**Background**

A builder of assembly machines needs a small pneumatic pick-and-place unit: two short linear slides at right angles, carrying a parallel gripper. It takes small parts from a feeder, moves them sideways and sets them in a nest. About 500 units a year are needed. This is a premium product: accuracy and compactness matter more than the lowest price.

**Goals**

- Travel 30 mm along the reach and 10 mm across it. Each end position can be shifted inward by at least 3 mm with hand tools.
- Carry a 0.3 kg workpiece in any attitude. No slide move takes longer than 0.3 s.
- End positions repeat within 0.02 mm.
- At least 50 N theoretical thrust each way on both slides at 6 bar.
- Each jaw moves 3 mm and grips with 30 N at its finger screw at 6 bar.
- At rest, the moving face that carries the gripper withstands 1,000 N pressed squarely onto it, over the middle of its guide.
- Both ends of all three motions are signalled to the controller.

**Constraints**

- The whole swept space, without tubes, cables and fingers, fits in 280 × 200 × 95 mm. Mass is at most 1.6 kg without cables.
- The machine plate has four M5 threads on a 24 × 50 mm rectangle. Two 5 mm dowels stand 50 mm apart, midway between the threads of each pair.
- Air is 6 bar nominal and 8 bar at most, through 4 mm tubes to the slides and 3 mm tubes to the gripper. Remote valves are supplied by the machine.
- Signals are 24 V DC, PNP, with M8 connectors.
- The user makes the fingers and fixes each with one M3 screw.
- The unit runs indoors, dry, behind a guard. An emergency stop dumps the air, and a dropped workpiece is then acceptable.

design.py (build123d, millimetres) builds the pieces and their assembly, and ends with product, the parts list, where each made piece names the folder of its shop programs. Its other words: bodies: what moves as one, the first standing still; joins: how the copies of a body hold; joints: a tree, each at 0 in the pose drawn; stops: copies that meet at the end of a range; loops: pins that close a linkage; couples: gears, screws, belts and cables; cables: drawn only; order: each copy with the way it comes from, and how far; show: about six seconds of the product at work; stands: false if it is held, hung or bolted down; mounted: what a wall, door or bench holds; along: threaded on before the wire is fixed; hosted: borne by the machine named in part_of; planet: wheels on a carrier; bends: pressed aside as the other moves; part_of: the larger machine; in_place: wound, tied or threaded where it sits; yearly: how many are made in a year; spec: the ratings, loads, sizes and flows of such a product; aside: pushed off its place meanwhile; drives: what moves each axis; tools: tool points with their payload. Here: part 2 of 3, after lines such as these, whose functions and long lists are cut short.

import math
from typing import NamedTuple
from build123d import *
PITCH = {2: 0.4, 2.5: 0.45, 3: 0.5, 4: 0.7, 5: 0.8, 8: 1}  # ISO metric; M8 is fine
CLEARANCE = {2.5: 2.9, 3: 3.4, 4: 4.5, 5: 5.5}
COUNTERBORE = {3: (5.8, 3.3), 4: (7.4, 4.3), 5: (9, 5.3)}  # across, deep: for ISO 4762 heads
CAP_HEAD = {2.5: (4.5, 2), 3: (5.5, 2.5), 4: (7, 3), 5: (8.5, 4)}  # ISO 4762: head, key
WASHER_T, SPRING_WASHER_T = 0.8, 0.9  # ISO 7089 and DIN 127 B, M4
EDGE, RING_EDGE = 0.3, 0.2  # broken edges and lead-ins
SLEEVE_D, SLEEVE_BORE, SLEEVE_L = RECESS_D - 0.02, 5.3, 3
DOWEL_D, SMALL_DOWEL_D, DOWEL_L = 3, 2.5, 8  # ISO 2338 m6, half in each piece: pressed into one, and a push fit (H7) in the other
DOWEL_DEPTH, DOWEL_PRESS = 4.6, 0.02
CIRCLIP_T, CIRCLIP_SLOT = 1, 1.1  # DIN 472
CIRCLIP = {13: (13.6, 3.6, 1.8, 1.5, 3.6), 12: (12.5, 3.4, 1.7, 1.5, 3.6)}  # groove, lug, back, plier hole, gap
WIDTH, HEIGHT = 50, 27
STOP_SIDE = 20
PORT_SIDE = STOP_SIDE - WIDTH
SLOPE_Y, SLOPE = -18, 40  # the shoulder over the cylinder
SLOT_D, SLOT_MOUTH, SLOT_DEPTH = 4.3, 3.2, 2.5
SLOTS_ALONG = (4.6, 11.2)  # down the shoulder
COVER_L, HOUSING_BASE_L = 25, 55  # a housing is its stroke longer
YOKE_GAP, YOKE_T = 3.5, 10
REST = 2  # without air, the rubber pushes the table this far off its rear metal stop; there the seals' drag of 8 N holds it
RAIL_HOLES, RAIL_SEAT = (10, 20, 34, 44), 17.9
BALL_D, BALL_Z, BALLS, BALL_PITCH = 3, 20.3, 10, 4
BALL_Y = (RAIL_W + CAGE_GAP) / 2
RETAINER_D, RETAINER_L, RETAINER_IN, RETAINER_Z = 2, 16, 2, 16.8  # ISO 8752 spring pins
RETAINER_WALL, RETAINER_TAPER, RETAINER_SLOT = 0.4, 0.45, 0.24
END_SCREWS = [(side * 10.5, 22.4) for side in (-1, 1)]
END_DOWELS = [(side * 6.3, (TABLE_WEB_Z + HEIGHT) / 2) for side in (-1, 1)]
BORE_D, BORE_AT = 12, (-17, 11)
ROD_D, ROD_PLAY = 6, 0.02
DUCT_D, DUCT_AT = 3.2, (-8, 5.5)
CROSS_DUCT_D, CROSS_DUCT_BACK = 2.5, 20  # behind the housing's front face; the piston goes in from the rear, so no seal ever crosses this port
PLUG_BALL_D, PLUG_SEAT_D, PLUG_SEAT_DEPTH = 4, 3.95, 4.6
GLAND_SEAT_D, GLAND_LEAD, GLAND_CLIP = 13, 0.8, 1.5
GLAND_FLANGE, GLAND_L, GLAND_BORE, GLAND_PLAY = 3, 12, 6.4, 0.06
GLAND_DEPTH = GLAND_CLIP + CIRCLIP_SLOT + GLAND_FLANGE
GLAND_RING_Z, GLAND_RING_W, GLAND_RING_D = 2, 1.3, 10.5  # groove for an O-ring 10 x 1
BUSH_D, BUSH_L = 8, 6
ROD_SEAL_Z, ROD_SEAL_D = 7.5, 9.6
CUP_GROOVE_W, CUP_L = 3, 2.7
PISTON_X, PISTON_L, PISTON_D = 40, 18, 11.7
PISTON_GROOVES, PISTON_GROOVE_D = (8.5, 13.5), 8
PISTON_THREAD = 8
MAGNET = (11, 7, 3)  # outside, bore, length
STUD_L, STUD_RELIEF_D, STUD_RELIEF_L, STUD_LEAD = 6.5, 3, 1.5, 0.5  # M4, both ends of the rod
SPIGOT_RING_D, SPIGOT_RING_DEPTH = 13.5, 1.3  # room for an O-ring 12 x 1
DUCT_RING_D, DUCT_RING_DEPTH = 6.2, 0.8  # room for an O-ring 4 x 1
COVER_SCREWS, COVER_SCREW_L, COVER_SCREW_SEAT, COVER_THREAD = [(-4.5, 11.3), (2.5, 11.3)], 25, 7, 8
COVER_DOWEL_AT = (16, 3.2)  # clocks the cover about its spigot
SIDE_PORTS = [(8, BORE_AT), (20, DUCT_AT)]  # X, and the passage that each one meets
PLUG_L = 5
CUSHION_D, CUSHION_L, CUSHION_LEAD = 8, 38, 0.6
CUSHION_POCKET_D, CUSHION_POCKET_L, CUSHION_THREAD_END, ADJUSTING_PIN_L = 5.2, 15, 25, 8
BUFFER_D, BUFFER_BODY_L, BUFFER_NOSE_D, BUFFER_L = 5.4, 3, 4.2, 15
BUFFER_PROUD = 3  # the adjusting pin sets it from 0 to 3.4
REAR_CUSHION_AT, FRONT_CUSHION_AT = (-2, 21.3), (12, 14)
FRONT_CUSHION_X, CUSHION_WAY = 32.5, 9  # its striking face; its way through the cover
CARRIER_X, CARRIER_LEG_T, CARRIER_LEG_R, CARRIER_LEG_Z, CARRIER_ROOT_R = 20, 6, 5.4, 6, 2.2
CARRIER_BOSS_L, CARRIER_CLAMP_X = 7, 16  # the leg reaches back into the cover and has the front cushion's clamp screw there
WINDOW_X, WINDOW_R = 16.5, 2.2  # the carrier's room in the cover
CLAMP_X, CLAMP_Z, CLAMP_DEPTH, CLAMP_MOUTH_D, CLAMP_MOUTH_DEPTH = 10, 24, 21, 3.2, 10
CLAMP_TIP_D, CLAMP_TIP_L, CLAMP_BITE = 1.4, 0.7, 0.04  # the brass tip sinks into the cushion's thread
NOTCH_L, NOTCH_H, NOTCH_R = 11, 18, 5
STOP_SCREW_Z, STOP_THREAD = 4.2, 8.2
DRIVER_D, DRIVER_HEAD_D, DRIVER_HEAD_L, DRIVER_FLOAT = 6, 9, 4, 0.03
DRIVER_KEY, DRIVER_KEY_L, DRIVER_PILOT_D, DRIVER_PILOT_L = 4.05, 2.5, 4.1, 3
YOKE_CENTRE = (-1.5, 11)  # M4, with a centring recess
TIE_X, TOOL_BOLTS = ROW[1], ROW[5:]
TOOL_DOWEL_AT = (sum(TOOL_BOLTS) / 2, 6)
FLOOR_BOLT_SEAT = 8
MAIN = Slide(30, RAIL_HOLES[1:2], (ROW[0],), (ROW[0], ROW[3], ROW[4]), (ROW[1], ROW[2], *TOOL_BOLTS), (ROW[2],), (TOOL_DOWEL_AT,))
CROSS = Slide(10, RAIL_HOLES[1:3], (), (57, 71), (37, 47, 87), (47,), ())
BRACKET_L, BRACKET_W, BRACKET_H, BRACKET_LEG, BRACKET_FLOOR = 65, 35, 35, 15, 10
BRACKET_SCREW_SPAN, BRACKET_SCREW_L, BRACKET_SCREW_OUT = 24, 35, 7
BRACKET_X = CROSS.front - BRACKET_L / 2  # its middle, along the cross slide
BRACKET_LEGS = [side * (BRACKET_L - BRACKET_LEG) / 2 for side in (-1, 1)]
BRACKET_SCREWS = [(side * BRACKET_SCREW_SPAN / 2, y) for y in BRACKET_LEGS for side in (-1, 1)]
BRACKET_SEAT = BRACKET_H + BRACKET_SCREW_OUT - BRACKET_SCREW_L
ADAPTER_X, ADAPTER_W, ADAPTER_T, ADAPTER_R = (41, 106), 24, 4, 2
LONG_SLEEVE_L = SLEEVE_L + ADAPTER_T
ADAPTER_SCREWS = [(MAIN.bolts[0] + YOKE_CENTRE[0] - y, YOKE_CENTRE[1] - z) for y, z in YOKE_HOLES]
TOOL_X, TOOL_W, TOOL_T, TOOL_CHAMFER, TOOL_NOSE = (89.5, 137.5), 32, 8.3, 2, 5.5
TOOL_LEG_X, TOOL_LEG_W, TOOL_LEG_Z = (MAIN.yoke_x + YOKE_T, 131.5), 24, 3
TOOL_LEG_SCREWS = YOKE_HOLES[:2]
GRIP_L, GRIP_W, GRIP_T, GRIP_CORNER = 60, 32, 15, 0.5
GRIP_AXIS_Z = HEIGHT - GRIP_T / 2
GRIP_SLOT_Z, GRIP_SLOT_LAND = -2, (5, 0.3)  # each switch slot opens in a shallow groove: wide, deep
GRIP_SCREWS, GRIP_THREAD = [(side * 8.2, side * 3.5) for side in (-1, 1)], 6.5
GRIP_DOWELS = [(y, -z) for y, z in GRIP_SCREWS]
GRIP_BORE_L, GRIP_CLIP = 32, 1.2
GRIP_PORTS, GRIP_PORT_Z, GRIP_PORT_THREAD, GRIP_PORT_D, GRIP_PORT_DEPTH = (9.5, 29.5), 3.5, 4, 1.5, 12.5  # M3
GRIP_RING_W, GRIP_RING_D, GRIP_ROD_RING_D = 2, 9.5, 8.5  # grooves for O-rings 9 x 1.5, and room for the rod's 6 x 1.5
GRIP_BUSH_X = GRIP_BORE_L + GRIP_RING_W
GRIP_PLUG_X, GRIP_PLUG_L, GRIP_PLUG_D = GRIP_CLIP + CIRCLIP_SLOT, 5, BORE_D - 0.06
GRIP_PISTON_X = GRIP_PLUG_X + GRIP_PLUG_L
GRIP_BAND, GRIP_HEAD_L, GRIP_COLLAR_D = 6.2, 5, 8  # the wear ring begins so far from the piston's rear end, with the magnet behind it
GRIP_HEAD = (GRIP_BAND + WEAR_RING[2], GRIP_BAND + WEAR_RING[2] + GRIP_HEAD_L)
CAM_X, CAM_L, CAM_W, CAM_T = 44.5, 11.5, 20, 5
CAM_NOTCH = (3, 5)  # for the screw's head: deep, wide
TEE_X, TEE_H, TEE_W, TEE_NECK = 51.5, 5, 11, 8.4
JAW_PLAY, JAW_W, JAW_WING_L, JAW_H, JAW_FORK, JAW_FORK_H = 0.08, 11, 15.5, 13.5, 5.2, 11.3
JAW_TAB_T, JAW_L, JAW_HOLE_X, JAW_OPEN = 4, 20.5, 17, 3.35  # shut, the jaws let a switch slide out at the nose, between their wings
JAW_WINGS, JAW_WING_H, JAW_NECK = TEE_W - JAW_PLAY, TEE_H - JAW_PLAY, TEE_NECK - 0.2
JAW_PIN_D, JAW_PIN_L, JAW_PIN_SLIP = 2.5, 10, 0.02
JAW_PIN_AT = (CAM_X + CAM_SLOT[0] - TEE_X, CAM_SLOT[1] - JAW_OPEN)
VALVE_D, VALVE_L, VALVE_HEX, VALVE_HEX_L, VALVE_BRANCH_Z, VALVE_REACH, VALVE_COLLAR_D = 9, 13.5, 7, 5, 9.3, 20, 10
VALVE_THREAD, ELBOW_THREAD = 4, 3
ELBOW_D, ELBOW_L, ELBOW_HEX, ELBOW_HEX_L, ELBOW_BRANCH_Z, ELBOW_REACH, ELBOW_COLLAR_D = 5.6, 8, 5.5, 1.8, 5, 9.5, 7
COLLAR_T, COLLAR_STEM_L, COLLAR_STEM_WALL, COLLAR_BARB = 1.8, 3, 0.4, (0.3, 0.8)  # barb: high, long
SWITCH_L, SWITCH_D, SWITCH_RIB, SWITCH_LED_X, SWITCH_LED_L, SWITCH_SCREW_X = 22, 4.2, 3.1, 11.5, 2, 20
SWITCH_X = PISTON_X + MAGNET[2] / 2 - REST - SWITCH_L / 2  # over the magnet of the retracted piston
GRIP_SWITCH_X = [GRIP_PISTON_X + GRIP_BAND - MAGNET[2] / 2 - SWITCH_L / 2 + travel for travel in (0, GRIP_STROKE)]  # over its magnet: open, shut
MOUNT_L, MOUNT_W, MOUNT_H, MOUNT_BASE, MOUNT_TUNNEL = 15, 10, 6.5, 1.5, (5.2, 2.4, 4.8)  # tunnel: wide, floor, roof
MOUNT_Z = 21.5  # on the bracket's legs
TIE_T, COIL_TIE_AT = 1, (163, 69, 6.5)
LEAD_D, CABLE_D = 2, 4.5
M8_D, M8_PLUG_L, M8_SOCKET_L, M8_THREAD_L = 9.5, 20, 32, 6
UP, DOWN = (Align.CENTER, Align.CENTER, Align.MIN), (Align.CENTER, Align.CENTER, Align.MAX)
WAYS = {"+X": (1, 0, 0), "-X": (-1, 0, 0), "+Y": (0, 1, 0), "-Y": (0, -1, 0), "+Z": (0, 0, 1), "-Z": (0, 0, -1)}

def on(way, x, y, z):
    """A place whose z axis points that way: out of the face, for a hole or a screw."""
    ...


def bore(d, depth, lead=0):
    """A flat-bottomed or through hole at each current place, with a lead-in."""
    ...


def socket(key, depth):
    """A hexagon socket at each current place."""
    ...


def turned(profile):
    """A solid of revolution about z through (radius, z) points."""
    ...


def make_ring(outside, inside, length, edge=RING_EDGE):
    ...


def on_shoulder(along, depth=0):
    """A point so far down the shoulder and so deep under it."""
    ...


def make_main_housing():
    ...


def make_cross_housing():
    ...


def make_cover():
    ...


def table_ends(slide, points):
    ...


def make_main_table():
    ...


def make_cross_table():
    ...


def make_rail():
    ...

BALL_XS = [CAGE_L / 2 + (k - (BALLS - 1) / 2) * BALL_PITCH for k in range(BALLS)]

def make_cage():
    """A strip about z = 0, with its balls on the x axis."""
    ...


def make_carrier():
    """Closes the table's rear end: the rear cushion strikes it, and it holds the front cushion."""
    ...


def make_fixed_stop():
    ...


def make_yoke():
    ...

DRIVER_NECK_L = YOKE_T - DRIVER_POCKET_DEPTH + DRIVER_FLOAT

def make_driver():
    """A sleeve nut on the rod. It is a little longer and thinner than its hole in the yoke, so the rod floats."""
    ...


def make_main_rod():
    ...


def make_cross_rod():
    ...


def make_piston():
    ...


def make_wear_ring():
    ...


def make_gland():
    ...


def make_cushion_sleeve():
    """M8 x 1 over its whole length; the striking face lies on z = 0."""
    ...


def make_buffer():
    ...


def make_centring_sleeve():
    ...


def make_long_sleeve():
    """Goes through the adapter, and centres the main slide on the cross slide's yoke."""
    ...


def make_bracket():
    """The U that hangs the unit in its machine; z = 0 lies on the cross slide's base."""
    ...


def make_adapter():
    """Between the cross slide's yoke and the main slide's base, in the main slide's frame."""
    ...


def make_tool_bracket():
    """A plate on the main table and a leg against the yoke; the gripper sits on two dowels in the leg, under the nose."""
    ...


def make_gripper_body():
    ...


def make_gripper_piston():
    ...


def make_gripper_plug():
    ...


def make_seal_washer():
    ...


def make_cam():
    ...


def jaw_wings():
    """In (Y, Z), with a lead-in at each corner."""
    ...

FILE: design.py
def make_jaw():
    wings, across = jaw_wings(), (Align.MIN, Align.MIN, Align.CENTER)
    with BuildPart() as jaw:
        extrude(Plane.YZ * wings, JAW_WING_H)  # they run in the T-slot, and on past the neck
        chamfer(jaw.faces().sort_by(Axis.X)[0].edges(), RING_EDGE)
        with Locations((0, JAW_W, 0)):
            Box(JAW_WING_H, JAW_WING_L, TEE_NECK, align=across, mode=Mode.SUBTRACT)
        with Locations((JAW_WING_H, 0, 0)):
            Box(JAW_L - JAW_WING_H, JAW_W, JAW_NECK, align=across)
        Box(JAW_FORK_H, JAW_W, JAW_FORK, align=across, mode=Mode.SUBTRACT)  # room for the cam
        with Locations((JAW_H, JAW_TAB_T, 0)):  # the seat of the user's finger
            Box(JAW_L, JAW_W, TEE_W, align=across, mode=Mode.SUBTRACT)
        with Locations(on("+Y", JAW_HOLE_X, JAW_TAB_T, 0)):
            bore(3, JAW_TAB_T)
        with Locations(on("-Z", *JAW_PIN_AT, -JAW_WINGS / 2)):
            bore(JAW_PIN_D - DOWEL_PRESS, JAW_WINGS)
            bore(JAW_PIN_D + JAW_PIN_SLIP, JAW_WINGS / 2)
    return jaw.part


# ================================================================ bought parts
def shank(d, length):
    return [(0, -length), (d / 2 - 0.12 * d, -length), (d / 2, 0.12 * d - length), (d / 2, 0)]


def make_cap_screw(d, length):
    head, key = CAP_HEAD[d]
    with BuildPart() as screw:
        add(turned([*shank(d, length), (head / 2, 0), (head / 2, 0.9 * d), (head / 2 - 0.1 * d, d), (0, d)]))
        with Locations((0, 0, d)):
            socket(key, 0.55 * d)
    return screw.part


def make_countersunk_screw(length):
    with BuildPart() as screw:
        add(turned([*shank(4, length)[:3], (2, -2.48), (4.48, 0), (0, 0)]))
        socket(2.5, 1.8)
    return screw.part


def make_button_screw(length):
    with BuildPart() as screw:
        add(turned([*shank(4, length), (3.8, 0), (3.8, 0.35), (3.3, 1.1), (2.5, 1.75), (1.55, 2.2), (0, 2.2)]))
        with Locations((0, 0, 2.2)):
            socket(2.5, 1.3)
    return screw.part


def make_hexagon_bolt(length):
    with BuildPart() as bolt:
        with BuildSketch():
            RegularPolygon(7 / 2, 6, major_radius=False)
        extrude(amount=2.8)
        add(turned([(0, 0), (4.1, 0), (4.1, 2.4), (3.4, 2.8), (0, 2.8)]), mode=Mode.INTERSECT)
        add(turned([*shank(4, length), (0, 0)]))
    return bolt.part


def make_set_screw(d, length):
    with BuildPart() as screw:
        add(turned([*shank(d, length), (0, 0)]))
        socket(d / 2, 0.4 * length)
    return screw.part


def make_clamp_screw(length):
    """A set screw whose brass tip ends on z = 0."""
    with BuildPart() as screw:
        with Locations((0, 0, length)):
            Cylinder(3 / 2, length - CLAMP_TIP_L, align=DOWN)
            chamfer(screw.edges().filter_by(GeomType.CIRCLE), EDGE)
            socket(1.5, 1.2)
        Cylinder(CLAMP_TIP_D / 2, CLAMP_TIP_L, align=UP)
    return screw.part


def make_pin(d, length, edge=0.2):
    with BuildPart() as pin:
        Cylinder(d / 2, length, align=UP)
        chamfer(pin.edges().filter_by(GeomType.CIRCLE), edge)
    return pin.part


def make_spring_pin():
    with BuildPart() as pin:
        with Locations((0, 0, -RETAINER_L / 2)):
            Cylinder(RETAINER_D / 2, RETAINER_L)
            chamfer(pin.edges().filter_by(GeomType.CIRCLE), RETAINER_TAPER, 0.5 * RETAINER_WALL)
            Cylinder(RETAINER_D / 2 - RETAINER_WALL, RETAINER_L, mode=Mode.SUBTRACT)
        with Locations((0, -RETAINER_D / 2, -RETAINER_L / 2)):
            Box(RETAINER_SLOT, RETAINER_D, RETAINER_L, mode=Mode.SUBTRACT)
    return pin.part


def make_split_ring(outside, inside, length, split):
    """A wrapped bush, or a spring washer pressed flat."""
    with BuildPart() as ring:
        add(make_ring(outside, inside, length, 0.15))
        Box(outside, split, length, align=(Align.MIN, Align.CENTER, Align.MIN), mode=Mode.SUBTRACT)
    return ring.part


def make_ball(d):
    with BuildPart() as ball:
        Sphere(d / 2)
    return ball.part


def make_o_ring(inside, cord):
    with BuildPart() as ring:
        Torus((inside + cord) / 2, cord / 2)
    return ring.part


def make_cup_seal(inside, outside):
    """A U-cup between those diameters, with its heel on z = 0; its lips are drawn into what they press on."""
    a, b, lip = inside / 2, outside / 2, 0.15
    return turned([(a, 0), (b, 0), (b, 1), (b + lip, CUP_L), (b - 0.4, CUP_L), (b - 0.7, 1.3), (a + 0.7, 1.3), (a + 0.4, CUP_L), (a - lip, CUP_L), (a, 1)])


def make_circlip(d):
    groove, lug, back, hole, gap = CIRCLIP[d]
    reach, across = groove / 2 - lug + hole, gap / 2 + hole
    turn = math.asin(across / reach)
    with BuildPart() as ring:
        with BuildSketch() as flat:
            Circle(groove / 2 + back)
            with Locations((0, -0.2 * back)):
                Circle(groove / 2 - 0.8 * back, mode=Mode.SUBTRACT)
            with Locations(Location((0, 0, 0), (0, 0, math.degrees(turn)))):
                with Locations((-gap / 4, -groove / 2)):
                    Rectangle(2 * hole + gap / 2, 2 * lug)
            mirror(about=Plane.YZ)
            Circle(groove / 2, mode=Mode.INTERSECT)
            Rectangle(gap, groove, align=(Align.CENTER, Align.MAX), mode=Mode.SUBTRACT)
            fillet(flat.vertices(), 0.2 * back)
            with Locations(*[(side * across, -reach * math.cos(turn)) for side in (-1, 1)]):
                Circle(hole / 2, mode=Mode.SUBTRACT)
        extrude(amount=CIRCLIP_T)
    return ring.part


def collar_stem(tube):
    """The barbed stem that keeps a release collar in its fitting."""
    r, (high, long) = tube / 2 + COLLAR_STEM_WALL, COLLAR_BARB
    return turned([(0, 0), (0, -COLLAR_STEM_L), (r + high, -COLLAR_STEM_L), (r + high, long - COLLAR_STEM_L), (r, long - COLLAR_STEM_L), (r, 0)])


def make_valve():
    """One-way flow valve: a hollow M5 bolt with the throttle screw in its head, and a swivel for 4 mm tube toward +x."""
    r, end = VALVE_D / 2, VALVE_REACH - COLLAR_T
    with BuildPart() as valve:
        add(turned([*shank(5, VALVE_THREAD), (r - 0.7, 0), (r - 0.7, 0.6), (r, 0.9), (r, VALVE_L - 0.5), (r - 0.6, VALVE_L), (0, VALVE_L)]))
        with BuildSketch(Plane.XY.offset(VALVE_L)):
            RegularPolygon(VALVE_HEX / 2, 6, major_radius=False)
        extrude(amount=VALVE_HEX_L)
        chamfer(valve.faces().sort_by(Axis.Z)[-1].edges(), 0.4)
        with Locations((0, 0, VALVE_L + VALVE_HEX_L)):
            bore(4, 0.6)
            Box(3.8, 0.7, 1.6, align=DOWN, mode=Mode.SUBTRACT)
        with Locations(on("+X", 0, 0, VALVE_BRANCH_Z)):
            add(turned([(0, 0), (2.6, 0), (2.6, 6.5), (r - 0.4, 7.5), (r, 9), (r, end - 2.5), (r - 0.7, end - 1.7), (r - 0.7, end - 0.8), (3, end - 0.8), (3, end), (0, end)]))
        with Locations(on("+X", end, 0, VALVE_BRANCH_Z)):
            add(collar_stem(4), mode=Mode.SUBTRACT)
            bore(4, 10)
            bore(2, end)
        with Locations(on("-Z", 0, 0, -VALVE_THREAD)):
            bore(2.5, VALVE_THREAD + VALVE_BRANCH_Z + 1.5)
    return valve.part


def make_elbow():
    """Push-in elbow, M3, for 3 mm tube toward +x."""
    end = ELBOW_REACH - COLLAR_T
    with BuildPart() as elbow:
        with BuildSketch():
            RegularPolygon(ELBOW_HEX / 2, 6, major_radius=False)
        extrude(amount=ELBOW_HEX_L)
        add(turned([*shank(3, ELBOW_THREAD), (ELBOW_D / 2 - 0.3, 0), (ELBOW_D / 2 - 0.3, ELBOW_L - 0.6), (ELBOW_D / 2 - 0.9, ELBOW_L), (0, ELBOW_L)]))
        with Locations(on("+X", 0, 0, ELBOW_BRANCH_Z)):
            add(turned([(0, 0), (2, 0), (2, 2.5), (ELBOW_D / 2, 3), (ELBOW_D / 2, end), (0, end)]))
        with Locations(on("+X", end, 0, ELBOW_BRANCH_Z)):
            add(collar_stem(3), mode=Mode.SUBTRACT)
            bore(3, 4.5)
            bore(1.5, end)
        with Locations(on("-Z", 0, 0, -ELBOW_THREAD)):
            bore(1.5, ELBOW_THREAD + ELBOW_BRANCH_Z + 1)
    return elbow.part


def make_collar(d, tube):
    with BuildPart() as collar:
        Cylinder(d / 2, COLLAR_T, align=UP)
        fillet(collar.edges().filter_by(GeomType.CIRCLE), 0.5)
        add(collar_stem(tube))
        Hole(tube / 2)
    return collar.part


SWITCH_TIP_Z = -math.sqrt((SLOT_D / 2) ** 2 - 0.76**2)  # its screw's tip stands on the slot's round floor
SWITCH_SCREW_L = 4


def make_switch():
    """Along x from its lead; the rib stands in the slot's mouth, toward +z."""
    lamp = make_switch_lamp()
    with BuildPart() as switch:
        with BuildSketch(Plane.YZ):
            Circle(SWITCH_D / 2)
            Rectangle(SWITCH_RIB, SLOT_DEPTH, align=(Align.CENTER, Align.MIN))
        extrude(amount=SWITCH_L)
        with Locations((SWITCH_LED_X, 0, SLOT_DEPTH)):
            add(lamp, mode=Mode.SUBTRACT)
        with Locations((SWITCH_SCREW_X, 0, SLOT_DEPTH)):
            bore(2, 2 * SLOT_DEPTH)
    return switch.part


def make_switch_lamp():
    with BuildPart() as lamp:
        Box(SWITCH_LED_L, SWITCH_RIB, 0.8, align=DOWN)
        with Locations((0, 0, -0.8)):  # moulded into the body
            Box(2 * SWITCH_LED_L, SWITCH_RIB / 2, 0.8, align=DOWN)
    return lamp.part


def make_m8_plug():
    """Moulded on a switch's lead, which leaves toward -z; its thread begins on z = 0."""
    r = M8_D / 2
    return turned([(0, -M8_PLUG_L), (2.2, -M8_PLUG_L), (3, 7 - M8_PLUG_L), (r - 0.5, 9 - M8_PLUG_L), (r - 0.5, -4), (r, -4), (r, 0), (4, 0), (4, M8_THREAD_L), (0, M8_THREAD_L)])


def make_m8_socket():
    """Moulded on an extension cable, which leaves toward +z through a ribbed sleeve."""
    r = M8_D / 2
    with BuildPart() as part:
        add(turned([(0, 0), (r, 0), (r, 8), (r - 0.5, 8), (r - 0.5, 17), (3.8, 19), (3.4, M8_SOCKET_L), (0, M8_SOCKET_L)]))
        with BuildSketch(Plane.XZ):
            with Locations((3.1, M8_SOCKET_L - 6)):
                with GridLocations(0, 2, 1, 4):
                    Rectangle(2, 0.8, align=(Align.MIN, Align.CENTER))
        revolve(axis=Axis.Z, mode=Mode.SUBTRACT)
        with Locations(on("-Z", 0, 0, 0)):
            bore(8, M8_THREAD_L + 0.5)
    return part.part


def make_tie_mount(ribs=0):
    """A saddle on z = 0, with a tunnel along x and another across."""
    wide, floor, roof = MOUNT_TUNNEL
    with BuildPart() as mount:
        Box(MOUNT_L, MOUNT_W, MOUNT_H, align=UP)
        fillet(mount.edges().filter_by(Axis.Z), 0.8)
        with BuildSketch(Plane.XZ):
            with Locations((0, MOUNT_H + 11)):
                Circle(12)
        extrude(amount=MOUNT_W, both=True, mode=Mode.SUBTRACT)
        with Locations((0, 0, floor)):
            Box(MOUNT_L, wide, roof - floor, align=UP, mode=Mode.SUBTRACT)
        if ribs:  # the side walls stand out so far at both ends
            with GridLocations(MOUNT_L, 0, 2, 1):
                Box(2 * ribs, wide + 0.6, MOUNT_H, align=UP, mode=Mode.SUBTRACT)
        with Locations((0, 0, roof)):
            Box(5, MOUNT_W, 1.5, align=DOWN, mode=Mode.SUBTRACT)
        with Locations((0, 0, MOUNT_H)):
            bore(CLEARANCE[4], MOUNT_H)
            bore(7.8, MOUNT_H - MOUNT_BASE)
    return mount.part


def make_cable_tie(long, high, wide, tail):
    """Closed round a loop of that size about the y axis, with its head on top and its tail toward -x."""
    head_l, head_w, head_h = wide + 2.5, wide + 2.2, wide + 1.1
    with BuildPart() as tie:
        with BuildSketch(Plane.XZ):
            SlotOverall(long + 2 * TIE_T, high + 2 * TIE_T)
            SlotOverall(long, high, mode=Mode.SUBTRACT)
        extrude(amount=wide / 2, both=True)
        with BuildSketch(Plane.XY.offset(high / 2)):
            RectangleRounded(head_l, head_w, 1)
        extrude(amount=head_h)
        with Locations((0, 0, high / 2 + head_h - TIE_T / 2)):
            Box(tail, wide, TIE_T, align=(Align.MAX, Align.CENTER, Align.MAX))
    return tie.part


# ================================================================ where the units stand
MAIN_AT = Location(Plane((0, 0, -PORT_SIDE), WAYS["+X"], WAYS["-Y"]))
CROSS_AT = Location(Plane((MAIN.bolts[0] + YOKE_CENTRE[0], ADAPTER_T + CROSS.yoke_x + YOKE_T, YOKE_CENTRE[1] - PORT_SIDE), WAYS["-Y"], WAYS["-Z"]))
BRACKET_AT = Pos((CROSS_AT * Pos(BRACKET_X, 0, 0)).position)
GRIP_AT = MAIN_AT * Pos(TOOL_LEG_X[1], 0, GRIP_AXIS_Z)
SLIDES = [(CROSS, CROSS_AT), (MAIN, MAIN_AT)]


def both(places):
    """The places that a function gives for a slide, on the cross slide and then on the main slide."""
    return [frame * place for slide, frame in SLIDES for place in places(slide)]


def point(place, x=0, y=0, z=0):
    return [round(v, 3) for v in (place * Pos(x, y, z)).position]


def way(place, x, y, z):
    return [round(b - a, 3) for a, b in zip(point(place), point(place, x, y, z))]


def port(side, at, branch):
    """A fitting on that side of its unit, with its tube toward branch."""
    return Location(Plane(at, branch, WAYS[side]))


def leaning(degrees):
    return math.sin(math.radians(degrees)), math.cos(math.radians(degrees))


PISTONS = both(lambda s: [on("+X", PISTON_X, *BORE_AT)])
GLANDS = both(lambda s: [on("+X", s.front - GLAND_DEPTH + GLAND_FLANGE - GLAND_L, *BORE_AT)])
CUSHIONS = both(lambda s: [on("+X", CARRIER_X - REST, *REAR_CUSHION_AT), on("+X", FRONT_CUSHION_X, *FRONT_CUSHION_AT)])
CAGES = both(lambda s: [Pos(s.cage_x, side * BALL_Y, BALL_Z) * Rot(90, 0, 0) for side in (-1, 1)])
CLAMP_Y = REAR_CUSHION_AT[0] + math.sqrt((CUSHION_D / 2 - CLAMP_BITE) ** 2 - (CLAMP_Z - REAR_CUSHION_AT[1] - CLAMP_TIP_D / 2) ** 2)  # where the tip's rim meets the cushion
COVER_CLAMPS = both(lambda s: [on("+Y", CLAMP_X, CLAMP_Y, CLAMP_Z)])
CARRIER_CLAMPS = both(lambda s: [on("-Z", CARRIER_CLAMP_X, FRONT_CUSHION_AT[0], FRONT_CUSHION_AT[1] - CUSHION_D / 2 + CLAMP_BITE)])
VALVES = [
    *[CROSS_AT * port("-Y", (x, PORT_SIDE, at[1]), (-leaning(lean)[0], 0, -leaning(lean)[1])) for (x, at), lean in zip(SIDE_PORTS, (52, 44))],
    *[MAIN_AT * port("-X", (0, *at), (0, -leaning(lean)[0], -leaning(lean)[1])) for at, lean in ((BORE_AT, 12), (DUCT_AT, 5))],
]
PORT_PLUGS = [*[CROSS_AT * on("-X", 0, *at) for at in (BORE_AT, DUCT_AT)], *[MAIN_AT * on("-Y", x, PORT_SIDE, at[1]) for x, at in SIDE_PORTS]]
ELBOWS = [GRIP_AT * port("-Y", (x, -GRIP_W / 2, GRIP_PORT_Z), (0, 0, side)) for x, side in zip(GRIP_PORTS, (1, -1))]
SWITCHES = [
    *both(lambda s: [Pos(SWITCH_X + travel, *on_shoulder(along, SLOT_DEPTH)) * Rot(SLOPE, 0, 0) for along, travel in zip(SLOTS_ALONG, (0, s.stroke))]),
    *[GRIP_AT * Pos(x, side * (GRIP_W / 2 - SLOT_DEPTH), GRIP_SLOT_Z) * Rot(-90 * side, 0, 0) for x, side in zip(GRIP_SWITCH_X, (1, -1))],
]
JAWS = [GRIP_AT * Rot(turn, 0, 0) * Pos(TEE_X, JAW_OPEN, 0) for turn in (0, 180)]
GRIP_PISTON = GRIP_AT * on("+X", GRIP_PISTON_X, 0, 0)
MAGNETS = [*PISTONS, GRIP_PISTON * Pos(0, 0, GRIP_BAND - MAGNET[2])]
TABLE_MOUNT = MAIN_AT * Pos(TIE_X, 0, HEIGHT) * Rot(0, 0, 90)
LEG_MOUNTS = [BRACKET_AT * Location(Plane((-BRACKET_W / 2, y - 2, MOUNT_Z), WAYS["+Z"], WAYS["-X"])) for y in BRACKET_LEGS]
COUPLINGS = [Pos(x, y, M8_D / 2 + 6 * leaning(rise)[0]) * Rot(0, 0, heading) * Rot(0, 90 - rise, 0) for x, y, heading, rise in (
    (96, 64, 0, 6), (71, 86, 27, 0), (-70, -42, 185, 0), (-74, -30, 175, 0), (237, 39, 200, 0), (229, 54, 210, 0))]


def cable(d, finish, first, last, *runs):
    """From one place to another (or to a cut end) through runs of (body, points), smoothly at each point."""
    stops = [(body, Vector(p)) for body, points in runs for p in points]
    stops = [(stops[0][0], first.position), *stops, *([(stops[-1][0], last.position)] if last else [])]
    steps = [b - a for (_, a), (_, b) in zip(stops, stops[1:])]
    ways = [first.z_axis.direction, *(a / a.length**2 + b / b.length**2 for a, b in zip(steps, steps[1:])), last.z_axis.direction if last else steps[-1]]
    return {"d": d, "cores": 3, "finish": finish, "through": [[body, [round(v, 2) for v in p], [round(v, 3) for v in w.normalized()]] for (body, p), w in zip(stops, ways)]}


def lead(k, *runs):
    return cable(LEAD_D, "#b4b8ae plastic", SWITCHES[k - 1] * on("-X", 0, 0, 0), COUPLINGS[k - 1] * Pos(0, 0, -M8_PLUG_L), *runs)


def extension(k, *points):
    return cable(CABLE_D, "#8f9596 plastic", COUPLINGS[k - 1] * Pos(0, 0, M8_SOCKET_L), None, ("base", points))


def coil(start, *turns):
    """Points on the loose coil, 45 degrees apart from that angle on, through turns of (radius, height, count)."""
    rings = [(radius, z) for radius, z, count in turns for _ in range(count)]
    return [(COIL_AT[0] + radius * math.cos(math.radians(start + 45 * k)), COIL_AT[1] + radius * math.sin(math.radians(start + 45 * k)), z) for k, (radius, z) in enumerate(rings)]


COIL_AT = (-45, -101)
LOW, HIGH, TOP = (CABLE_D * layer + CABLE_D / 2 for layer in range(3))
FLAT = LEAD_D / 2
CABLES = [
    lead(1, ("base", [(98, 86, 16.5), (106, 89.5, 12), (132, 86, 12), (147, 83.5, 12.5), (155, 77, 8), (148.5, 69.5, 1.5), (131.5, 71, 5.5), (114, 72, 5.5), (90, 76, 2), (75, 80, FLAT), (68, 71.5, 2)])),
    lead(2, ("base", [(103.5, 76.5, 20), (113, 81, 13), (132, 81, 13), (148, 76, 12), (157.5, 68, 3), (152, 59, FLAT), (139, 54, FLAT), (130, 47, FLAT), (125, 35, FLAT), (113, 26, 2),
                      (96, 33, 10), (76, 50, 10), (61, 57, 3), (49.5, 66, 3)])),
    lead(3, ("cross table", [(18, -25, 7.8), (4, -26, 4.5)]),
         ("base", [(-16, -30, 3.2), (-27, -25.5, 3.2), (-33, -16.5, 3.2), (-27.5, -8, 7), (-18.5, -15, 10), (-19.5, -27, 8), (-21, -38, 7), (-30, -44, 4)])),
    lead(4, ("cross table", [(48, -20.5, 2.8), (24, -24.5, 2)]),
         ("base", [(-3, -32, FLAT), (-16, -31.5, FLAT), (-27, -28, FLAT), (-33, -18, FLAT), (-29, -8, FLAT), (-17, -8, 3), (-8, -18, 6), (-4, -28, 7), (-7, -38, 7), (-15, -45, 5), (-29, -49, FLAT), (-42, -41, 1.5)])),
    lead(5, ("main table", [(126.8, -18.6, 46.5), (126.5, -22, 52.7), (132.2, -24.7, 56.6), (145, -26, 53), (156, -21, 49), (170, -10, 48)]), ("base", [(235, 20, 30), (263, 29.5, 15), (266, 43, 7)])),
    lead(6, ("main table", [(132, -17.5, 14), (129.5, -15, 7.5), (134, -9.5, 2.5), (146, -3, 3), (160, 3, 6.5)]), ("base", [(225, 18, 9), (266, 32, 2), (276, 56, FLAT), (262, 68, 3)])),
    extension(1, (146, 65, 8), (161.5, 71, 8.5), (168, 90, 10), (163, 106, 9), (150, 120, 8), (134, 126, HIGH), (90, 131, LOW), (50, 128, LOW), (32, 121, LOW), (24, 98, LOW), (33, 68, LOW), (54, 45, LOW),
              (84, 43, LOW), (112, 48, HIGH), (130, 49, HIGH), (148, 55, 5), (164.5, 67.5, 4.2), (176, 80, LOW), (192, 91, LOW)),
    extension(2, (114, 100.5, 4), (124, 88, 3), (124, 72, LOW), (118, 47, LOW), (100, 38, HIGH), (76, 36, HIGH), (54, 42, HIGH), (37, 67, HIGH), (35, 97, HIGH), (50, 118, HIGH), (90, 125, LOW), (136, 119, LOW),
              (163, 107.5, LOW), (172, 94, 4), (169.5, 80.5, 4.5), (161.5, 70.5, 4.2)),
    extension(3, (-119, -56, LOW), *coil(180, (68, LOW, 1), (54, LOW, 1), (51, LOW, 6), (51, 4.5, 1), (53.5, HIGH, 6), (60, HIGH, 1))),
    extension(4, (-129, -36, LOW), (-130, -65, HIGH), *coil(180, (60, TOP, 1), (47, TOP, 1), (44, HIGH, 6), (45, TOP, 1), (48.7, HIGH, 7), (46, LOW, 6))),
    extension(5, (188, 24, LOW), (169, 15, LOW), (159, -3, LOW), (165, -22, LOW), (182, -32, LOW), (210, -40, LOW), (240, -36, LOW)),
    extension(6, (188, 21, HIGH), (182, 3, LOW), (189, -20, LOW), (215, -33, LOW), (255, -22, LOW), (284, 20, LOW), (282, 66, LOW), (245, 92, LOW), (198, 84, 8), (180, 76, 8), (164.5, 67.5, 8.8),
              (148, 59.5, 9), (132, 56, HIGH), (108, 55, 8), (86, 62, 10.7), (78, 86, 11.6), (92, 108, HIGH), (116, 108, LOW), (130, 89, LOW), (132, 69, LOW), (126, 48, LOW), (112, 34, LOW), (84, 30, LOW),
              (54, 33, LOW), (12, 42, LOW)),
]

if __name__ == "__main__":
    cap = {size: make_cap_screw(*size) for size in ((2.5, 12), (3, 10), (3, 12), (3, COVER_SCREW_L), (4, 12), (4, 16), (4, 30), (5, BRACKET_SCREW_L))}
    o_ring = {size: make_o_ring(*size) for size in ((12, 1), (10, 1), (4, 1), (9, 1.5), (6, 1.5))}
    cover, rail, cage, carrier, stop, yoke = make_cover(), make_rail(), make_cage(), make_carrier(), make_fixed_stop(), make_yoke()
    piston, wear_ring, gland, driver = make_piston(), make_wear_ring(), make_gland(), make_driver()
    cushion, buffer, sleeve, jaw = make_cushion_sleeve(), make_buffer(), make_centring_sleeve(), make_jaw()
    ball, plug_ball, retainer = make_ball(BALL_D), make_ball(PLUG_BALL_D), make_spring_pin()
    magnet, bush, circlip = make_ring(*MAGNET), make_split_ring(BUSH_D, ROD_D, BUSH_L, 0.15), make_circlip(GLAND_SEAT_D)
    piston_seal, rod_seal = make_cup_seal(PISTON_GROOVE_D, BORE_D), make_cup_seal(ROD_D, ROD_SEAL_D)
    washer, spring_washer = make_ring(9, 4.3, WASHER_T, 0.1), make_split_ring(7.6, 4.4, SPRING_WASHER_T, 0.3)
    adjusting_pin, port_plug, switch_screw = make_set_screw(4, ADJUSTING_PIN_L), make_set_screw(5, PLUG_L), make_set_screw(2, SWITCH_SCREW_L)
    long_clamp, short_clamp = make_clamp_screw(8), make_clamp_screw(4)
    countersunk, bolt, jaw_pin = make_countersunk_screw(12), make_hexagon_bolt(14), make_pin(JAW_PIN_D, JAW_PIN_L)
    dowel, small_dowel, leg_screw = make_pin(DOWEL_D, DOWEL_L), make_pin(SMALL_DOWEL_D, DOWEL_L), make_button_screw(16)
    valve, valve_collar, elbow, elbow_collar = make_valve(), make_collar(VALVE_COLLAR_D, 4), make_elbow(), make_collar(ELBOW_COLLAR_D, 3)
    switch, lamp, m8_plug, m8_socket, mount = make_switch(), make_switch_lamp(), make_m8_plug(), make_m8_socket(), make_tie_mount()
    m3_seat, m4_seat = COUNTERBORE[3][1], COUNTERBORE[4][1]
    tool_top = HEIGHT + TOOL_T

    assembly = Compound(children=[
        BRACKET_AT * make_bracket(),  # Bracket-1
        *[BRACKET_AT * on("-Z", *at, BRACKET_SEAT) * cap[5, BRACKET_SCREW_L] for at in BRACKET_SCREWS],  # Machine screw
        CROSS_AT * make_cross_housing(),  # Cross housing-1
        CROSS_AT * make_cross_table(),  # Cross table-1
        PISTONS[0] * Pos(0, 0, PISTON_L) * make_cross_rod(),  # Cross rod-1
        MAIN_AT * make_main_housing(),  # Main housing-1
        MAIN_AT * make_main_table(),  # Main table-1
        PISTONS[1] * Pos(0, 0, PISTON_L) * make_main_rod(),  # Main rod-1
        *[frame * cover for _, frame in SLIDES],  # Cover
        *[at * cap[3, COVER_SCREW_L] for at in both(lambda s: [on("-X", COVER_SCREW_SEAT, *p) for p in COVER_SCREWS])],  # Cover screw

        *[at * o_ring[12, 1] for at in both(lambda s: [on("+X", COVER_L + SPIGOT_RING_DEPTH / 2, *BORE_AT)])],  # Spigot ring
        *[at * o_ring[4, 1] for at in both(lambda s: [on("+X", COVER_L - DUCT_RING_DEPTH / 2, *DUCT_AT)])],  # Duct ring
        *[at * plug_ball for at in both(lambda s: [Pos(s.front - 2.1, *DUCT_AT), Pos(s.front - CROSS_DUCT_BACK, PORT_SIDE + 2.1, DUCT_AT[1])])],  # Duct ball
        *[at * port_plug for at in PORT_PLUGS],  # Port plug
        *[at * rail for at in both(lambda s: [Pos(s.rail_x, 0, 0)])],  # Rail
        *[at * retainer for at in both(lambda s: [on("+Y", x, RETAINER_L / 2, RETAINER_Z) for x in (s.rail_x + RETAINER_IN, s.front - RETAINER_IN)])],  # Cage retainer
        *[at * cap[4, 12] for at in both(lambda s: [Pos(x, 0, RAIL_SEAT) for x in s.rail_screws])],  # Rail screw
        *[at * cap[4, 30] for at in both(lambda s: [Pos(x, 0, RAIL_SEAT) for x in s.bolts])],  # Base screw
        MAIN_AT * Pos(MAIN.floor_bolts[0], 0, FLOOR_BOLT_SEAT) * cap[4, 12],  # Short base screw-1
        *[at * cage for at in CAGES],  # Cage
        *[at * Pos(x, 0, 0) * ball for at in CAGES for x in BALL_XS],  # Ball
        *[at * Pos(0, 0, -DOWEL_L / 2) * small_dowel for at in (*both(lambda s: table_ends(s, END_DOWELS)), *[GRIP_AT * on("+X", 0, *p) for p in GRIP_DOWELS])],  # Small dowel
        *[frame * carrier for _, frame in SLIDES],  # Carrier
        *[at * cap[3, 10] for at in both(lambda s: [on("-X", CARRIER_X + m3_seat, *p) for p in END_SCREWS])],  # Carrier screw
        *[at * yoke for at in both(lambda s: [Pos(s.yoke_x, 0, 0)])],  # Yoke
        *[at * cap[3, 12] for at in both(lambda s: [on("+X", s.yoke_x + YOKE_T - m3_seat, *p) for p in END_SCREWS])],  # Yoke screw
        *[at * driver for at in both(lambda s: [on("+X", s.yoke_x, *BORE_AT)])],  # Driver
        *[at * washer for at in both(lambda s: [on("-X", s.yoke_x, *BORE_AT)])],  # Rod washer
        *[at * piston for at in PISTONS],  # Piston
        *[at * magnet for at in MAGNETS],  # Magnet
        *[at * Pos(0, 0, MAGNET[2]) * wear_ring for at in MAGNETS],  # Wear ring
        *[at * heel * piston_seal for at in PISTONS for heel in (on("-Z", 0, 0, PISTON_GROOVES[0] + CUP_GROOVE_W), Pos(0, 0, PISTON_GROOVES[1]))],  # Piston seal
        *[at * gland for at in GLANDS],  # Gland
        *[at * bush for at in (*GLANDS, GRIP_AT * on("+X", GRIP_BUSH_X, 0, 0))],  # Rod bush
        *[at * on("-Z", 0, 0, ROD_SEAL_Z + CUP_GROOVE_W) * rod_seal for at in GLANDS],  # Rod seal
        *[at * Pos(0, 0, GLAND_RING_Z + GLAND_RING_W / 2) * o_ring[10, 1] for at in GLANDS],  # Gland ring
        *[at * Pos(0, 0, GLAND_L) * circlip for at in GLANDS],  # Gland circlip
        *[at * cushion for at in CUSHIONS],  # Cushion sleeve
        *[at * Pos(0, 0, BUFFER_PROUD - BUFFER_L) * buffer for at in CUSHIONS],  # Buffer
        *[at * on("-Z", 0, 0, BUFFER_PROUD - BUFFER_L - ADJUSTING_PIN_L) * adjusting_pin for at in CUSHIONS],  # Adjusting pin
        *[at * long_clamp for at in COVER_CLAMPS],  # Cover clamp screw
        *[at * short_clamp for at in CARRIER_CLAMPS],  # Carrier clamp screw
        *[at * stop for at in both(lambda s: [Pos(s.notch_x, 0, 0)])],  # Fixed stop
        *[at * cap[4, 16] for at in both(lambda s: [on("+Y", s.notch_x + NOTCH_L / 2, STOP_SIDE - m4_seat, STOP_SCREW_Z)])],  # Stop screw
        *[at * valve for at in VALVES],  # Flow valve
        *[at * on("+X", VALVE_REACH - COLLAR_T, 0, VALVE_BRANCH_Z) * valve_collar for at in VALVES],  # Flow valve collar
        *[at * Pos(0, 0, -SLEEVE_L / 2) * sleeve for at in (*[CROSS_AT * Pos(x, 0, 0) for x in CROSS.sleeves], MAIN_AT * Pos(MAIN.sleeves[1], 0, 0))],  # Centring sleeve
        MAIN_AT * Pos(MAIN.sleeves[0], 0, SLEEVE_L / 2 - LONG_SLEEVE_L) * make_long_sleeve(),  # Long sleeve-1
        MAIN_AT * make_adapter(),  # Adapter-1
        *[MAIN_AT * Pos(*at, -0.11) * countersunk for at in ADAPTER_SCREWS],  # Adapter screw
        MAIN_AT * make_tool_bracket(),  # Tool bracket-1
        *[at * Pos(0, 0, -DOWEL_L / 2) * dowel for at in (*both(lambda s: [on("-X", COVER_L, *COVER_DOWEL_AT)]), MAIN_AT * Pos(*TOOL_DOWEL_AT, HEIGHT))],  # Dowel
        *[MAIN_AT * on("+X", TOOL_LEG_X[1], *at) * leg_screw for at in TOOL_LEG_SCREWS],  # Leg screw
        *[MAIN_AT * Pos(x, 0, tool_top) * washer for x in TOOL_BOLTS],  # Washer
        *[MAIN_AT * Pos(x, 0, tool_top + WASHER_T) * Rot(0, 0, -90) * spring_washer for x in TOOL_BOLTS],  # Spring washer
        *[MAIN_AT * Pos(x, 0, tool_top + WASHER_T + SPRING_WASHER_T) * bolt for x in TOOL_BOLTS],  # Tool bolt
        GRIP_AT * make_gripper_body(),  # Gripper body-1
        *[MAIN_AT * on("-X", TOOL_LEG_X[0] + m3_seat, y, GRIP_AXIS_Z + z) * cap[3, 10] for y, z in GRIP_SCREWS],  # Gripper screw
        GRIP_PISTON * make_gripper_piston(),  # Gripper piston-1
        GRIP_PISTON * Pos(0, 0, sum(GRIP_HEAD) / 2) * o_ring[9, 1.5],  # Gripper ring-1
        GRIP_AT * on("+X", GRIP_PLUG_X + GRIP_PLUG_L / 2, 0, 0) * o_ring[9, 1.5],  # Gripper ring-2
        GRIP_AT * on("+X", GRIP_PLUG_X, 0, 0) * make_gripper_plug(),  # Gripper plug-1
        GRIP_AT * on("-X", GRIP_PLUG_X, 0, 0) * make_circlip(BORE_D),  # Gripper circlip-1
        GRIP_AT * on("-X", GRIP_BORE_L, 0, 0) * make_seal_washer(),  # Seal washer-1
        GRIP_AT * on("+X", GRIP_BORE_L + GRIP_RING_W / 2, 0, 0) * o_ring[6, 1.5],  # Gripper rod ring-1
        GRIP_AT * Pos(CAM_X, 0, 0) * make_cam(),  # Cam-1
        GRIP_AT * on("+X", CAM_X + CAM_L - CAM_NOTCH[0], 0, 0) * cap[2.5, 12],  # Cam screw-1
        *[at * jaw for at in JAWS],  # Jaw
        *[at * Pos(*JAW_PIN_AT, -JAW_PIN_L / 2) * jaw_pin for at in JAWS],  # Jaw pin
        *[at * elbow for at in ELBOWS],  # Elbow
        *[at * on("+X", ELBOW_REACH - COLLAR_T, 0, ELBOW_BRANCH_Z) * elbow_collar for at in ELBOWS],  # Elbow collar
        *[at * switch for at in SWITCHES],  # Switch
        *[at * Pos(SWITCH_LED_X, 0, SLOT_DEPTH) * lamp for at in SWITCHES],  # Switch lamp
        *[at * Pos(SWITCH_SCREW_X, 0, SWITCH_TIP_Z + SWITCH_SCREW_L) * switch_screw for at in SWITCHES],  # Switch screw
        *[at * m8_plug for at in COUPLINGS],  # Lead plug
        *[at * m8_socket for at in COUPLINGS],  # Cable socket
        *[at * mount for at in LEG_MOUNTS],  # Tie mount
        TABLE_MOUNT * make_tie_mount(1.5),  # Table mount-1
        TABLE_MOUNT * Pos(0, 0, MOUNT_BASE) * make_button_screw(6),  # Table mount screw-1
        TABLE_MOUNT * Pos(0, -1.3, MOUNT_TUNNEL[2] + 2) * make_cable_tie(MOUNT_L, 4, 2.5, 7),  # Table tie-1
        Pos(COIL_TIE_AT) * Rot(0, 0, 135) * make_cable_tie(11.5, 11, 3.6, 13),  # Coil tie-1
    ])


# ================================================================ product
def copies(name, first, last=None):
    return [f"{name}-{k}" for k in range(first, (last or first) + 1)]


def made(folder, material, finish, *threads):
    return {"folder": folder, "material": material, "finish": finish, **({"threads": list(threads)} if threads else {})}


def thread(male, d, start, end):
    return {"male": male, "d": d, "pitch": PITCH[d], "from": list(start), "to": list(end)}


def bought(name, material, finish, grams, **more):
    return {"bought": name, "material": material, "finish": finish, "grams": grams, **more}


def rod_threads(slide):
    return thread(True, 4, (0, 0, -STUD_RELIEF_L), (0, 0, -STUD_L)), thread(True, 4, (0, 0, slide.rod_l + STUD_RELIEF_L), (0, 0, slide.rod_l + STUD_L))


def slide_parts(n):
    """Copies of slide n (1 cross, 2 main): one(name) is its only one of a piece, two(name) its pair."""
    return (lambda name: f"{name}-{n}"), (lambda name: copies(name, 2 * n - 1, 2 * n))


def rail_screws(n):
    return copies("Rail screw", 1, 2) if n == 1 else copies("Rail screw", 3, 5)


def end_dowels(n):
    return copies("Small dowel", 4 * n - 3, 4 * n)


def cage_parts(k):
    return [f"Cage-{k}", *copies("Ball", BALLS * (k - 1) + 1, BALLS * k)]


def first_ball(k):
    return cage_parts(k)[1]


def cushion_parts(k):
    return [f"{name}-{k}" for name in ("Cushion sleeve", "Adjusting pin", "Buffer")]


def switch_parts(k):
    return [f"{name}-{k}" for name in ("Switch", "Switch lamp", "Switch screw")]


def fixed_parts(n, name):
    one, two = slide_parts(n)
    singles = ("Cover", "Dowel", "Spigot ring", "Duct ring", "Rail", "Gland", "Rod bush", "Rod seal", "Gland ring", "Gland circlip", "Cover clamp screw", "Fixed stop", "Stop screw")
    pairs = ("Cover screw", "Duct ball", "Port plug", "Cage retainer", "Flow valve", "Flow valve collar", "Switch", "Switch lamp", "Switch screw")
    return [f"{name} housing-1", *map(one, singles), *(c for p in pairs for c in two(p)), *rail_screws(n), *cushion_parts(2 * n - 1)]


def moving_parts(n, name):
    one, two = slide_parts(n)
    singles = ("Carrier", "Yoke", "Driver", "Rod washer", "Piston", "Magnet", "Wear ring", "Carrier clamp screw")
    return [f"{name} table-1", f"{name} rod-1", *map(one, singles), *end_dowels(n), *two("Carrier screw"), *two("Yoke screw"), *two("Piston seal"), *cushion_parts(2 * n)]


def put(what, frame=None, side="+Z", travel=30):
    return {"put": [what] if isinstance(what, str) else what, **({"from": way(frame, *WAYS[side]), "travel": travel} if frame else {})}


def group(name, *steps):
    return {"group": name, "steps": list(steps)}


def slide_order(n, name, slide, f):
    one, two = slide_parts(n)
    table, pins = f"{name} table-1", end_dowels(n)
    cushions = [group(f"cushion {k}", put(f"Cushion sleeve-{k}"), put(f"Adjusting pin-{k}", f, "-X", 35), put(f"Buffer-{k}", f, "+X", 12)) for k in (2 * n - 1, 2 * n)]
    cages = [step for k, side in ((2 * n - 1, "-Y"), (2 * n, "+Y")) for step in (
        group(f"cage {k}", put(f"Cage-{k}"), put(cage_parts(k)[1:], f, side, 5)), put(f"@cage {k}", f, side, 10))]
    # The guide is built aside. The filled cages stick in the rail's grease, standing out of its front end, and roll in at half the table's speed; the retainers come last.
    guide = group(
        f"guide {n}", put(one("Rail")), *cages,
        group(f"table {n}", put(table), put(pins[:2], f, "-X", 6), put(pins[2:], f, "+X", 6), *[put("Dowel-3", f, "+Z", 6) for _ in slide.table_dowels]),
        put(f"@table {n}", f, "+X", 90), put(two("Cage retainer"), f, "+Y", 25))
    # The table is run along until an access hole stands over each of the rail's screws.
    riders = [table, *pins, *["Dowel-3" for _ in slide.table_dowels]]
    screws = [{**put(screw, f), "aside": dict.fromkeys(riders, way(f, shift, 0, 0))} for screw, shift in zip(rail_screws(n), slide.screw_shifts)]
    return group(
        f"{name.lower()} slide",
        put(f"{name} housing-1"), put(two("Duct ball")[0], f, "+X", 8), put(two("Duct ball")[1], f, "-Y", 8), put(one("Dowel"), f, "-X", 6),
        guide, put(f"@guide {n}", f), *screws,
        group(f"piston {n}", put(one("Piston")), put(f"{name} rod-1", f, "+X", 10), put(two("Piston seal"), f, "-X", 18), put(one("Wear ring"), f, "-X", 10), put(one("Magnet"), f, "-X", 8)),
        put(f"@piston {n}", f, "-X", 100),
        group(f"gland {n}", put(one("Gland")), put(one("Rod seal"), f, "-X", 14), put(one("Rod bush"), f, "-X", 8), put(one("Gland ring"), f, "-X", 6)),
        put(f"@gland {n}", f, "+X"), put(one("Gland circlip"), f, "+X", 15),
        *cushions,
        group(f"carrier {n}", put(one("Carrier")), put(f"@cushion {2 * n}", f, "-X", 25), put(one("Carrier clamp screw"), f, "-Z", 8)),
        put(f"@carrier {n}", f, "-X"), put(two("Carrier screw"), f, "-X", 16), put(one("Spigot ring"), f, "-X", 5),
        group(f"cover {n}", put(one("Cover")), put(one("Duct ring"), f, "+X", 5), put(f"@cushion {2 * n - 1}", f, "-X", 24),
              put(one("Cover clamp screw"), f, "+Y", 22), put(two("Port plug"), f, ("-X", "-Y")[n - 1], 8)),
        put(f"@cover {n}", f, "-X", 40), put(two("Cover screw"), f, "-X", 35),
        put(one("Rod washer"), f, "+X", 10), put(one("Yoke"), f, "+X", 12), put(two("Yoke screw"), f, "+X", 18), put(one("Driver"), f, "+X", 12),
        put(one("Fixed stop"), f, "+Y", 16), put(one("Stop screw"), f, "+Y", 22),
        *[put([f"Flow valve-{k}", f"Flow valve collar-{k}"], f, ("-Y", "-X")[n - 1], 22) for k in (2 * n - 1, 2 * n)],
        *[put(switch_parts(k), f, "-X", 85) for k in (2 * n - 1, 2 * n)])


ALUMINIUM, STEEL, TABLE_STEEL = "silver anodised aluminium", "ground steel", "#85827f stainless steel"
VALVE = "one-way flow control valve, M5 to 4 mm tube, throttles the exhaust, swivelling, with sealing ring, 10 bar"
ELBOW = "miniature push-in elbow, M3 to 3 mm tube, swivelling, with sealing ring, 10 bar"
SWITCH = "magnetic proximity switch for 4 mm C-slot, PNP, 24 V 0.1 A, short-circuit proof, with LED and moulded 3-core lead"
PUSH, PULL = (math.pi / 4 * (BORE_D**2 - rod**2) * 0.6 for rod in (0, ROD_D))  # N at 6 bar
NAMES = ((1, "Cross"), (2, "Main"))
GRIP_PINS = copies("Small dowel", 9, 10)
GRIP_MOVER = ["Gripper piston-1", "Magnet-3", "Wear ring-3", "Gripper ring-1", "Cam-1", "Cam screw-1"]

product = {
    "name": "Pneumatic handling unit: two DGSL-10 mini slides and a parallel gripper",
    "yearly": 500,
    "pieces": {
        "Cross housing": made("cross_housing", "aluminium 6063-T6", ALUMINIUM),
        "Main housing": made("main_housing", "aluminium 6063-T6", ALUMINIUM),
        "Cover": made("cover", "aluminium 6063-T6", ALUMINIUM, thread(False, 8, (0, *REAR_CUSHION_AT), (WINDOW_X, *REAR_CUSHION_AT))),
        "Cross table": made("cross_table", "stainless steel 420", TABLE_STEEL),
        "Main table": made("main_table", "stainless steel 420", TABLE_STEEL),
        "Rail": made("rail", "bearing steel 100Cr6", STEEL),
        "Cage": made("cage", "acetal (POM)", "black plastic"),
        "Yoke": made("yoke", "aluminium 6061-T6", ALUMINIUM),
        "Carrier": made("carrier", "phosphor bronze", "nickel", thread(False, 8, (CARRIER_X - CARRIER_BOSS_L, *FRONT_CUSHION_AT), (CARRIER_X + CARRIER_LEG_T, *FRONT_CUSHION_AT))),
        "Fixed stop": made("fixed_stop", "phosphor bronze", "#75625c nickel"),
        "Driver": made("driver", "phosphor bronze", "nickel", thread(False, 4, (0, 0, 0), (0, 0, DRIVER_NECK_L + DRIVER_HEAD_L - DRIVER_PILOT_L))),
        "Cross rod": made("cross_rod", "stainless steel 303", "stainless steel", *rod_threads(CROSS)),
        "Main rod": made("main_rod", "stainless steel 303", "stainless steel", *rod_threads(MAIN)),
        "Piston": made("piston", "aluminium 6061-T6", "aluminium", thread(False, 4, (0, 0, PISTON_L), (0, 0, PISTON_L - PISTON_THREAD))),
        "Wear ring": made("wear_ring", "acetal (POM)", "white plastic"),
        "Gland": made("gland", "aluminium 6061-T6", "black anodised aluminium"),
        "Cushion sleeve": made("cushion_sleeve", "stainless steel 303", "stainless steel", thread(True, 8, (0, 0, 0), (0, 0, -CUSHION_L))),
        "Buffer": made("buffer", "rubber NBR", "black rubber"),
        "Centring sleeve": made("centring_sleeve", "stainless steel 303", "stainless steel"),
        "Long sleeve": made("long_sleeve", "stainless steel 303", "stainless steel"),
        "Bracket": made("bracket", "aluminium 6061-T6", "aluminium"),
        "Adapter": made("adapter", "stainless steel 303", "stainless steel"),
        "Tool bracket": made("tool_bracket", "aluminium 6061-T6", "aluminium"),
        "Gripper body": made("gripper_body", "aluminium 6063-T6", ALUMINIUM),
        "Gripper piston": made("gripper_piston", "stainless steel 303", "stainless steel"),
        "Gripper plug": made("gripper_plug", "aluminium 6061-T6", "aluminium"),
        "Seal washer": made("seal_washer", "phosphor bronze", "bronze"),
        "Cam": made("cam", "wear steel 450 HB", "blackened steel"),
        "Jaw": made("jaw", "stainless steel 420", "stainless steel"),
        "Machine screw": {"bought": "ISO4762 M5x35", "finish": "stainless steel", "hosted": True},
        "Cover screw": {"bought": "ISO4762 M3x25"},
        "Rail screw": {"bought": "ISO4762 M4x12"},
        "Base screw": {"bought": "ISO4762 M4x30", "finish": "zinc steel"},
        "Short base screw": {"bought": "ISO4762 M4x12"},
        "Carrier screw": {"bought": "ISO4762 M3x10"},
        "Yoke screw": {"bought": "ISO4762 M3x12"},
        "Stop screw": {"bought": "ISO4762 M4x16", "finish": "zinc steel"},
        "Adapter screw": {"bought": "ISO10642 M4x12"},
        "Gripper screw": {"bought": "ISO4762 M3x10"},
        "Cam screw": {"bought": "ISO4762 M2.5x12"},
        "Leg screw": {"bought": "ISO7380 M4x16", "finish": "stainless steel"},
        "Table mount screw": {"bought": "ISO7380 M4x6"},
        "Tool bolt": {"bought": "ISO4017 M4x14", "finish": "stainless steel"},
        "Washer": {"bought": "ISO7089 M4", "finish": "stainless steel"},
        "Rod washer": {"bought": "ISO7089 M4", "finish": "stainless steel"},
        "Spring washer": bought("spring lock washer M4, DIN 127 B, 4.1 x 7.6 x 0.9", "stainless steel", "stainless steel", 0.19),
        "Adjusting pin": {"bought": "ISO4026 M4x8", "finish": "stainless steel"},  # with a locking patch
        "Port plug": bought("blanking plug M5 x 5, hexagon socket, with thread sealant", "steel", "zinc steel", 0.65, threads=[thread(True, 5, (0, 0, 0), (0, 0, -PLUG_L))]),
        "Ball": {"bought": "BALL 3"},
        "Duct ball": {"bought": "BALL 4"},
        "Dowel": {"bought": "ISO2338 3x8"},
        "Small dowel": {"bought": "ISO2338 2.5x8"},
        "Cage retainer": bought("slotted spring pin ISO 8752 2 x 16, heavy duty, 2.82 kN", "spring steel", "oiled spring steel", 0.236, flexible=True),
        "Jaw pin": bought("hardened dowel pin 2.5 m6 x 10, steel, ISO 8734", "hardened steel, 60 HRC", STEEL, 0.39),
        "Cover clamp screw": bought("brass-tipped set screw M3 x 8", "steel, 45H", "zinc steel", 0.3, threads=[thread(True, 3, (0, 0, CLAMP_TIP_L), (0, 0, 8))]),
        "Carrier clamp screw": bought("brass-tipped set screw M3 x 4", "steel, 45H", "zinc steel", 0.14, threads=[thread(True, 3, (0, 0, CLAMP_TIP_L), (0, 0, 4))]),
        "Spigot ring": {"bought": "ORING 12x1"},
        "Gland ring": {"bought": "ORING 10x1"},
        "Duct ring": {"bought": "ORING 4x1"},
        "Gripper ring": {"bought": "ORING 9x1.5"},
        "Gripper rod ring": {"bought": "ORING 6x1.5"},
        "Piston seal": bought("pneumatic piston seal 12 x 8 x 2.7, polyurethane u-cup, 10 bar", "polyurethane rubber", "green rubber", 0.15),
        "Rod seal": bought("pneumatic rod seal and wiper 6 x 9.6 x 2.7, polyurethane u-cup, 10 bar", "polyurethane rubber", "green rubber", 0.1),
        "Rod bush": bought("wrapped composite bush 6 x 8 x 6", "mild steel strip with sintered bronze and PTFE lining", "tin-plated steel", 0.99),
        "Gland circlip": bought("bore circlip DIN 472 13 x 1, groove 13.6 x 1.1", "spring steel", "blackened spring steel", 0.448, flexible=True),
        "Gripper circlip": bought("bore circlip DIN 472 12 x 1, groove 12.5 x 1.1", "spring steel", "blackened spring steel", 0.393, flexible=True),
        "Magnet": bought("ring magnet 11 x 7 x 3, magnetised along, plastic-bonded neodymium, 0.6 T", "bonded neodymium magnet", "black paint", 1),
        "Flow valve": bought(VALVE, "zinc and brass", "nickel", 9, threads=[thread(True, 5, (0, 0, 0), (0, 0, -VALVE_THREAD))]),
        "Flow valve collar": bought(VALVE, "pom", "#1478dc plastic", 0.15),
        "Elbow": bought(ELBOW, "brass and pbt", "nickel", 1.5, threads=[thread(True, 3, (0, 0, 0), (0, 0, -ELBOW_THREAD))]),
        "Elbow collar": bought(ELBOW, "pom", "#1478dc plastic", 0.07),
        "Switch": bought(SWITCH, "pa66", "black plastic", 0.6, threads=[thread(False, 2, (SWITCH_SCREW_X, 0, SLOT_DEPTH), (SWITCH_SCREW_X, 0, -SWITCH_D / 2))]),
        "Switch lamp": bought(SWITCH, "pc", "grey plastic", 0.01),
        "Switch screw": bought(SWITCH, "stainless steel", "stainless steel", 0.07, threads=[thread(True, 2, (0, 0, 0), (0, 0, -SWITCH_SCREW_L))]),
        "Lead plug": bought("moulded cable plug M8 A, 3 pins, 60 V, 3 A", "pa66", "black plastic", 3, threads=[thread(True, 8, (0, 0, 0), (0, 0, M8_THREAD_L))]),
        "Cable socket": bought("moulded cable socket M8 A, 3 pins, 60 V, 3 A", "pa66", "black plastic", 4, threads=[thread(False, 8, (0, 0, 0), (0, 0, M8_THREAD_L + 0.5))]),
        "Tie mount": bought("cable tie saddle 15 x 10, self-adhesive", "pa66", "white plastic", 0.5),
        "Table mount": bought("cable tie saddle 15 x 10, for an M4 screw", "pa66", "white plastic", 0.5),
        "Table tie": bought("cable tie 2.5 x 100, nylon, 80 N", "pa66", "black plastic", 0.3, flexible=True),
        "Coil tie": bought("cable tie 3.6 x 140, nylon, 180 N", "pa66", "black plastic", 0.5, flexible=True),
    },
    "bodies": {
        "base": ["Bracket-1", *fixed_parts(1, "Cross")],
        "cross table": [*moving_parts(1, "Cross"), *fixed_parts(2, "Main"), "Adapter-1", *copies("Adapter screw", 1, 4), "Centring sleeve-3", "Long sleeve-1", "Base screw-3", "Short base screw-1"],
        "main table": [*moving_parts(2, "Main"), "Tool bracket-1", "Dowel-3", *GRIP_PINS, "Gripper body-1", "Rod bush-3", "Gripper plug-1", "Gripper circlip-1", "Gripper ring-2", "Gripper rod ring-1", "Seal washer-1",
                       *(c for name in ("Washer", "Spring washer", "Tool bolt", "Leg screw", "Gripper screw", "Elbow", "Elbow collar") for c in copies(name, 1, 2)),
                       *switch_parts(5), *switch_parts(6), "Table mount-1", "Table mount screw-1", "Table tie-1"],
        **{f"cage {k}": [c for c in cage_parts(k) if c != first_ball(k)] for k in (1, 2, 3, 4)},
        **{f"ball {k}": [first_ball(k)] for k in (1, 2, 3, 4)},
        "gripper piston": GRIP_MOVER,
        **{f"jaw {k}": [f"Jaw-{k}", f"Jaw pin-{k}"] for k in (1, 2)},
    },
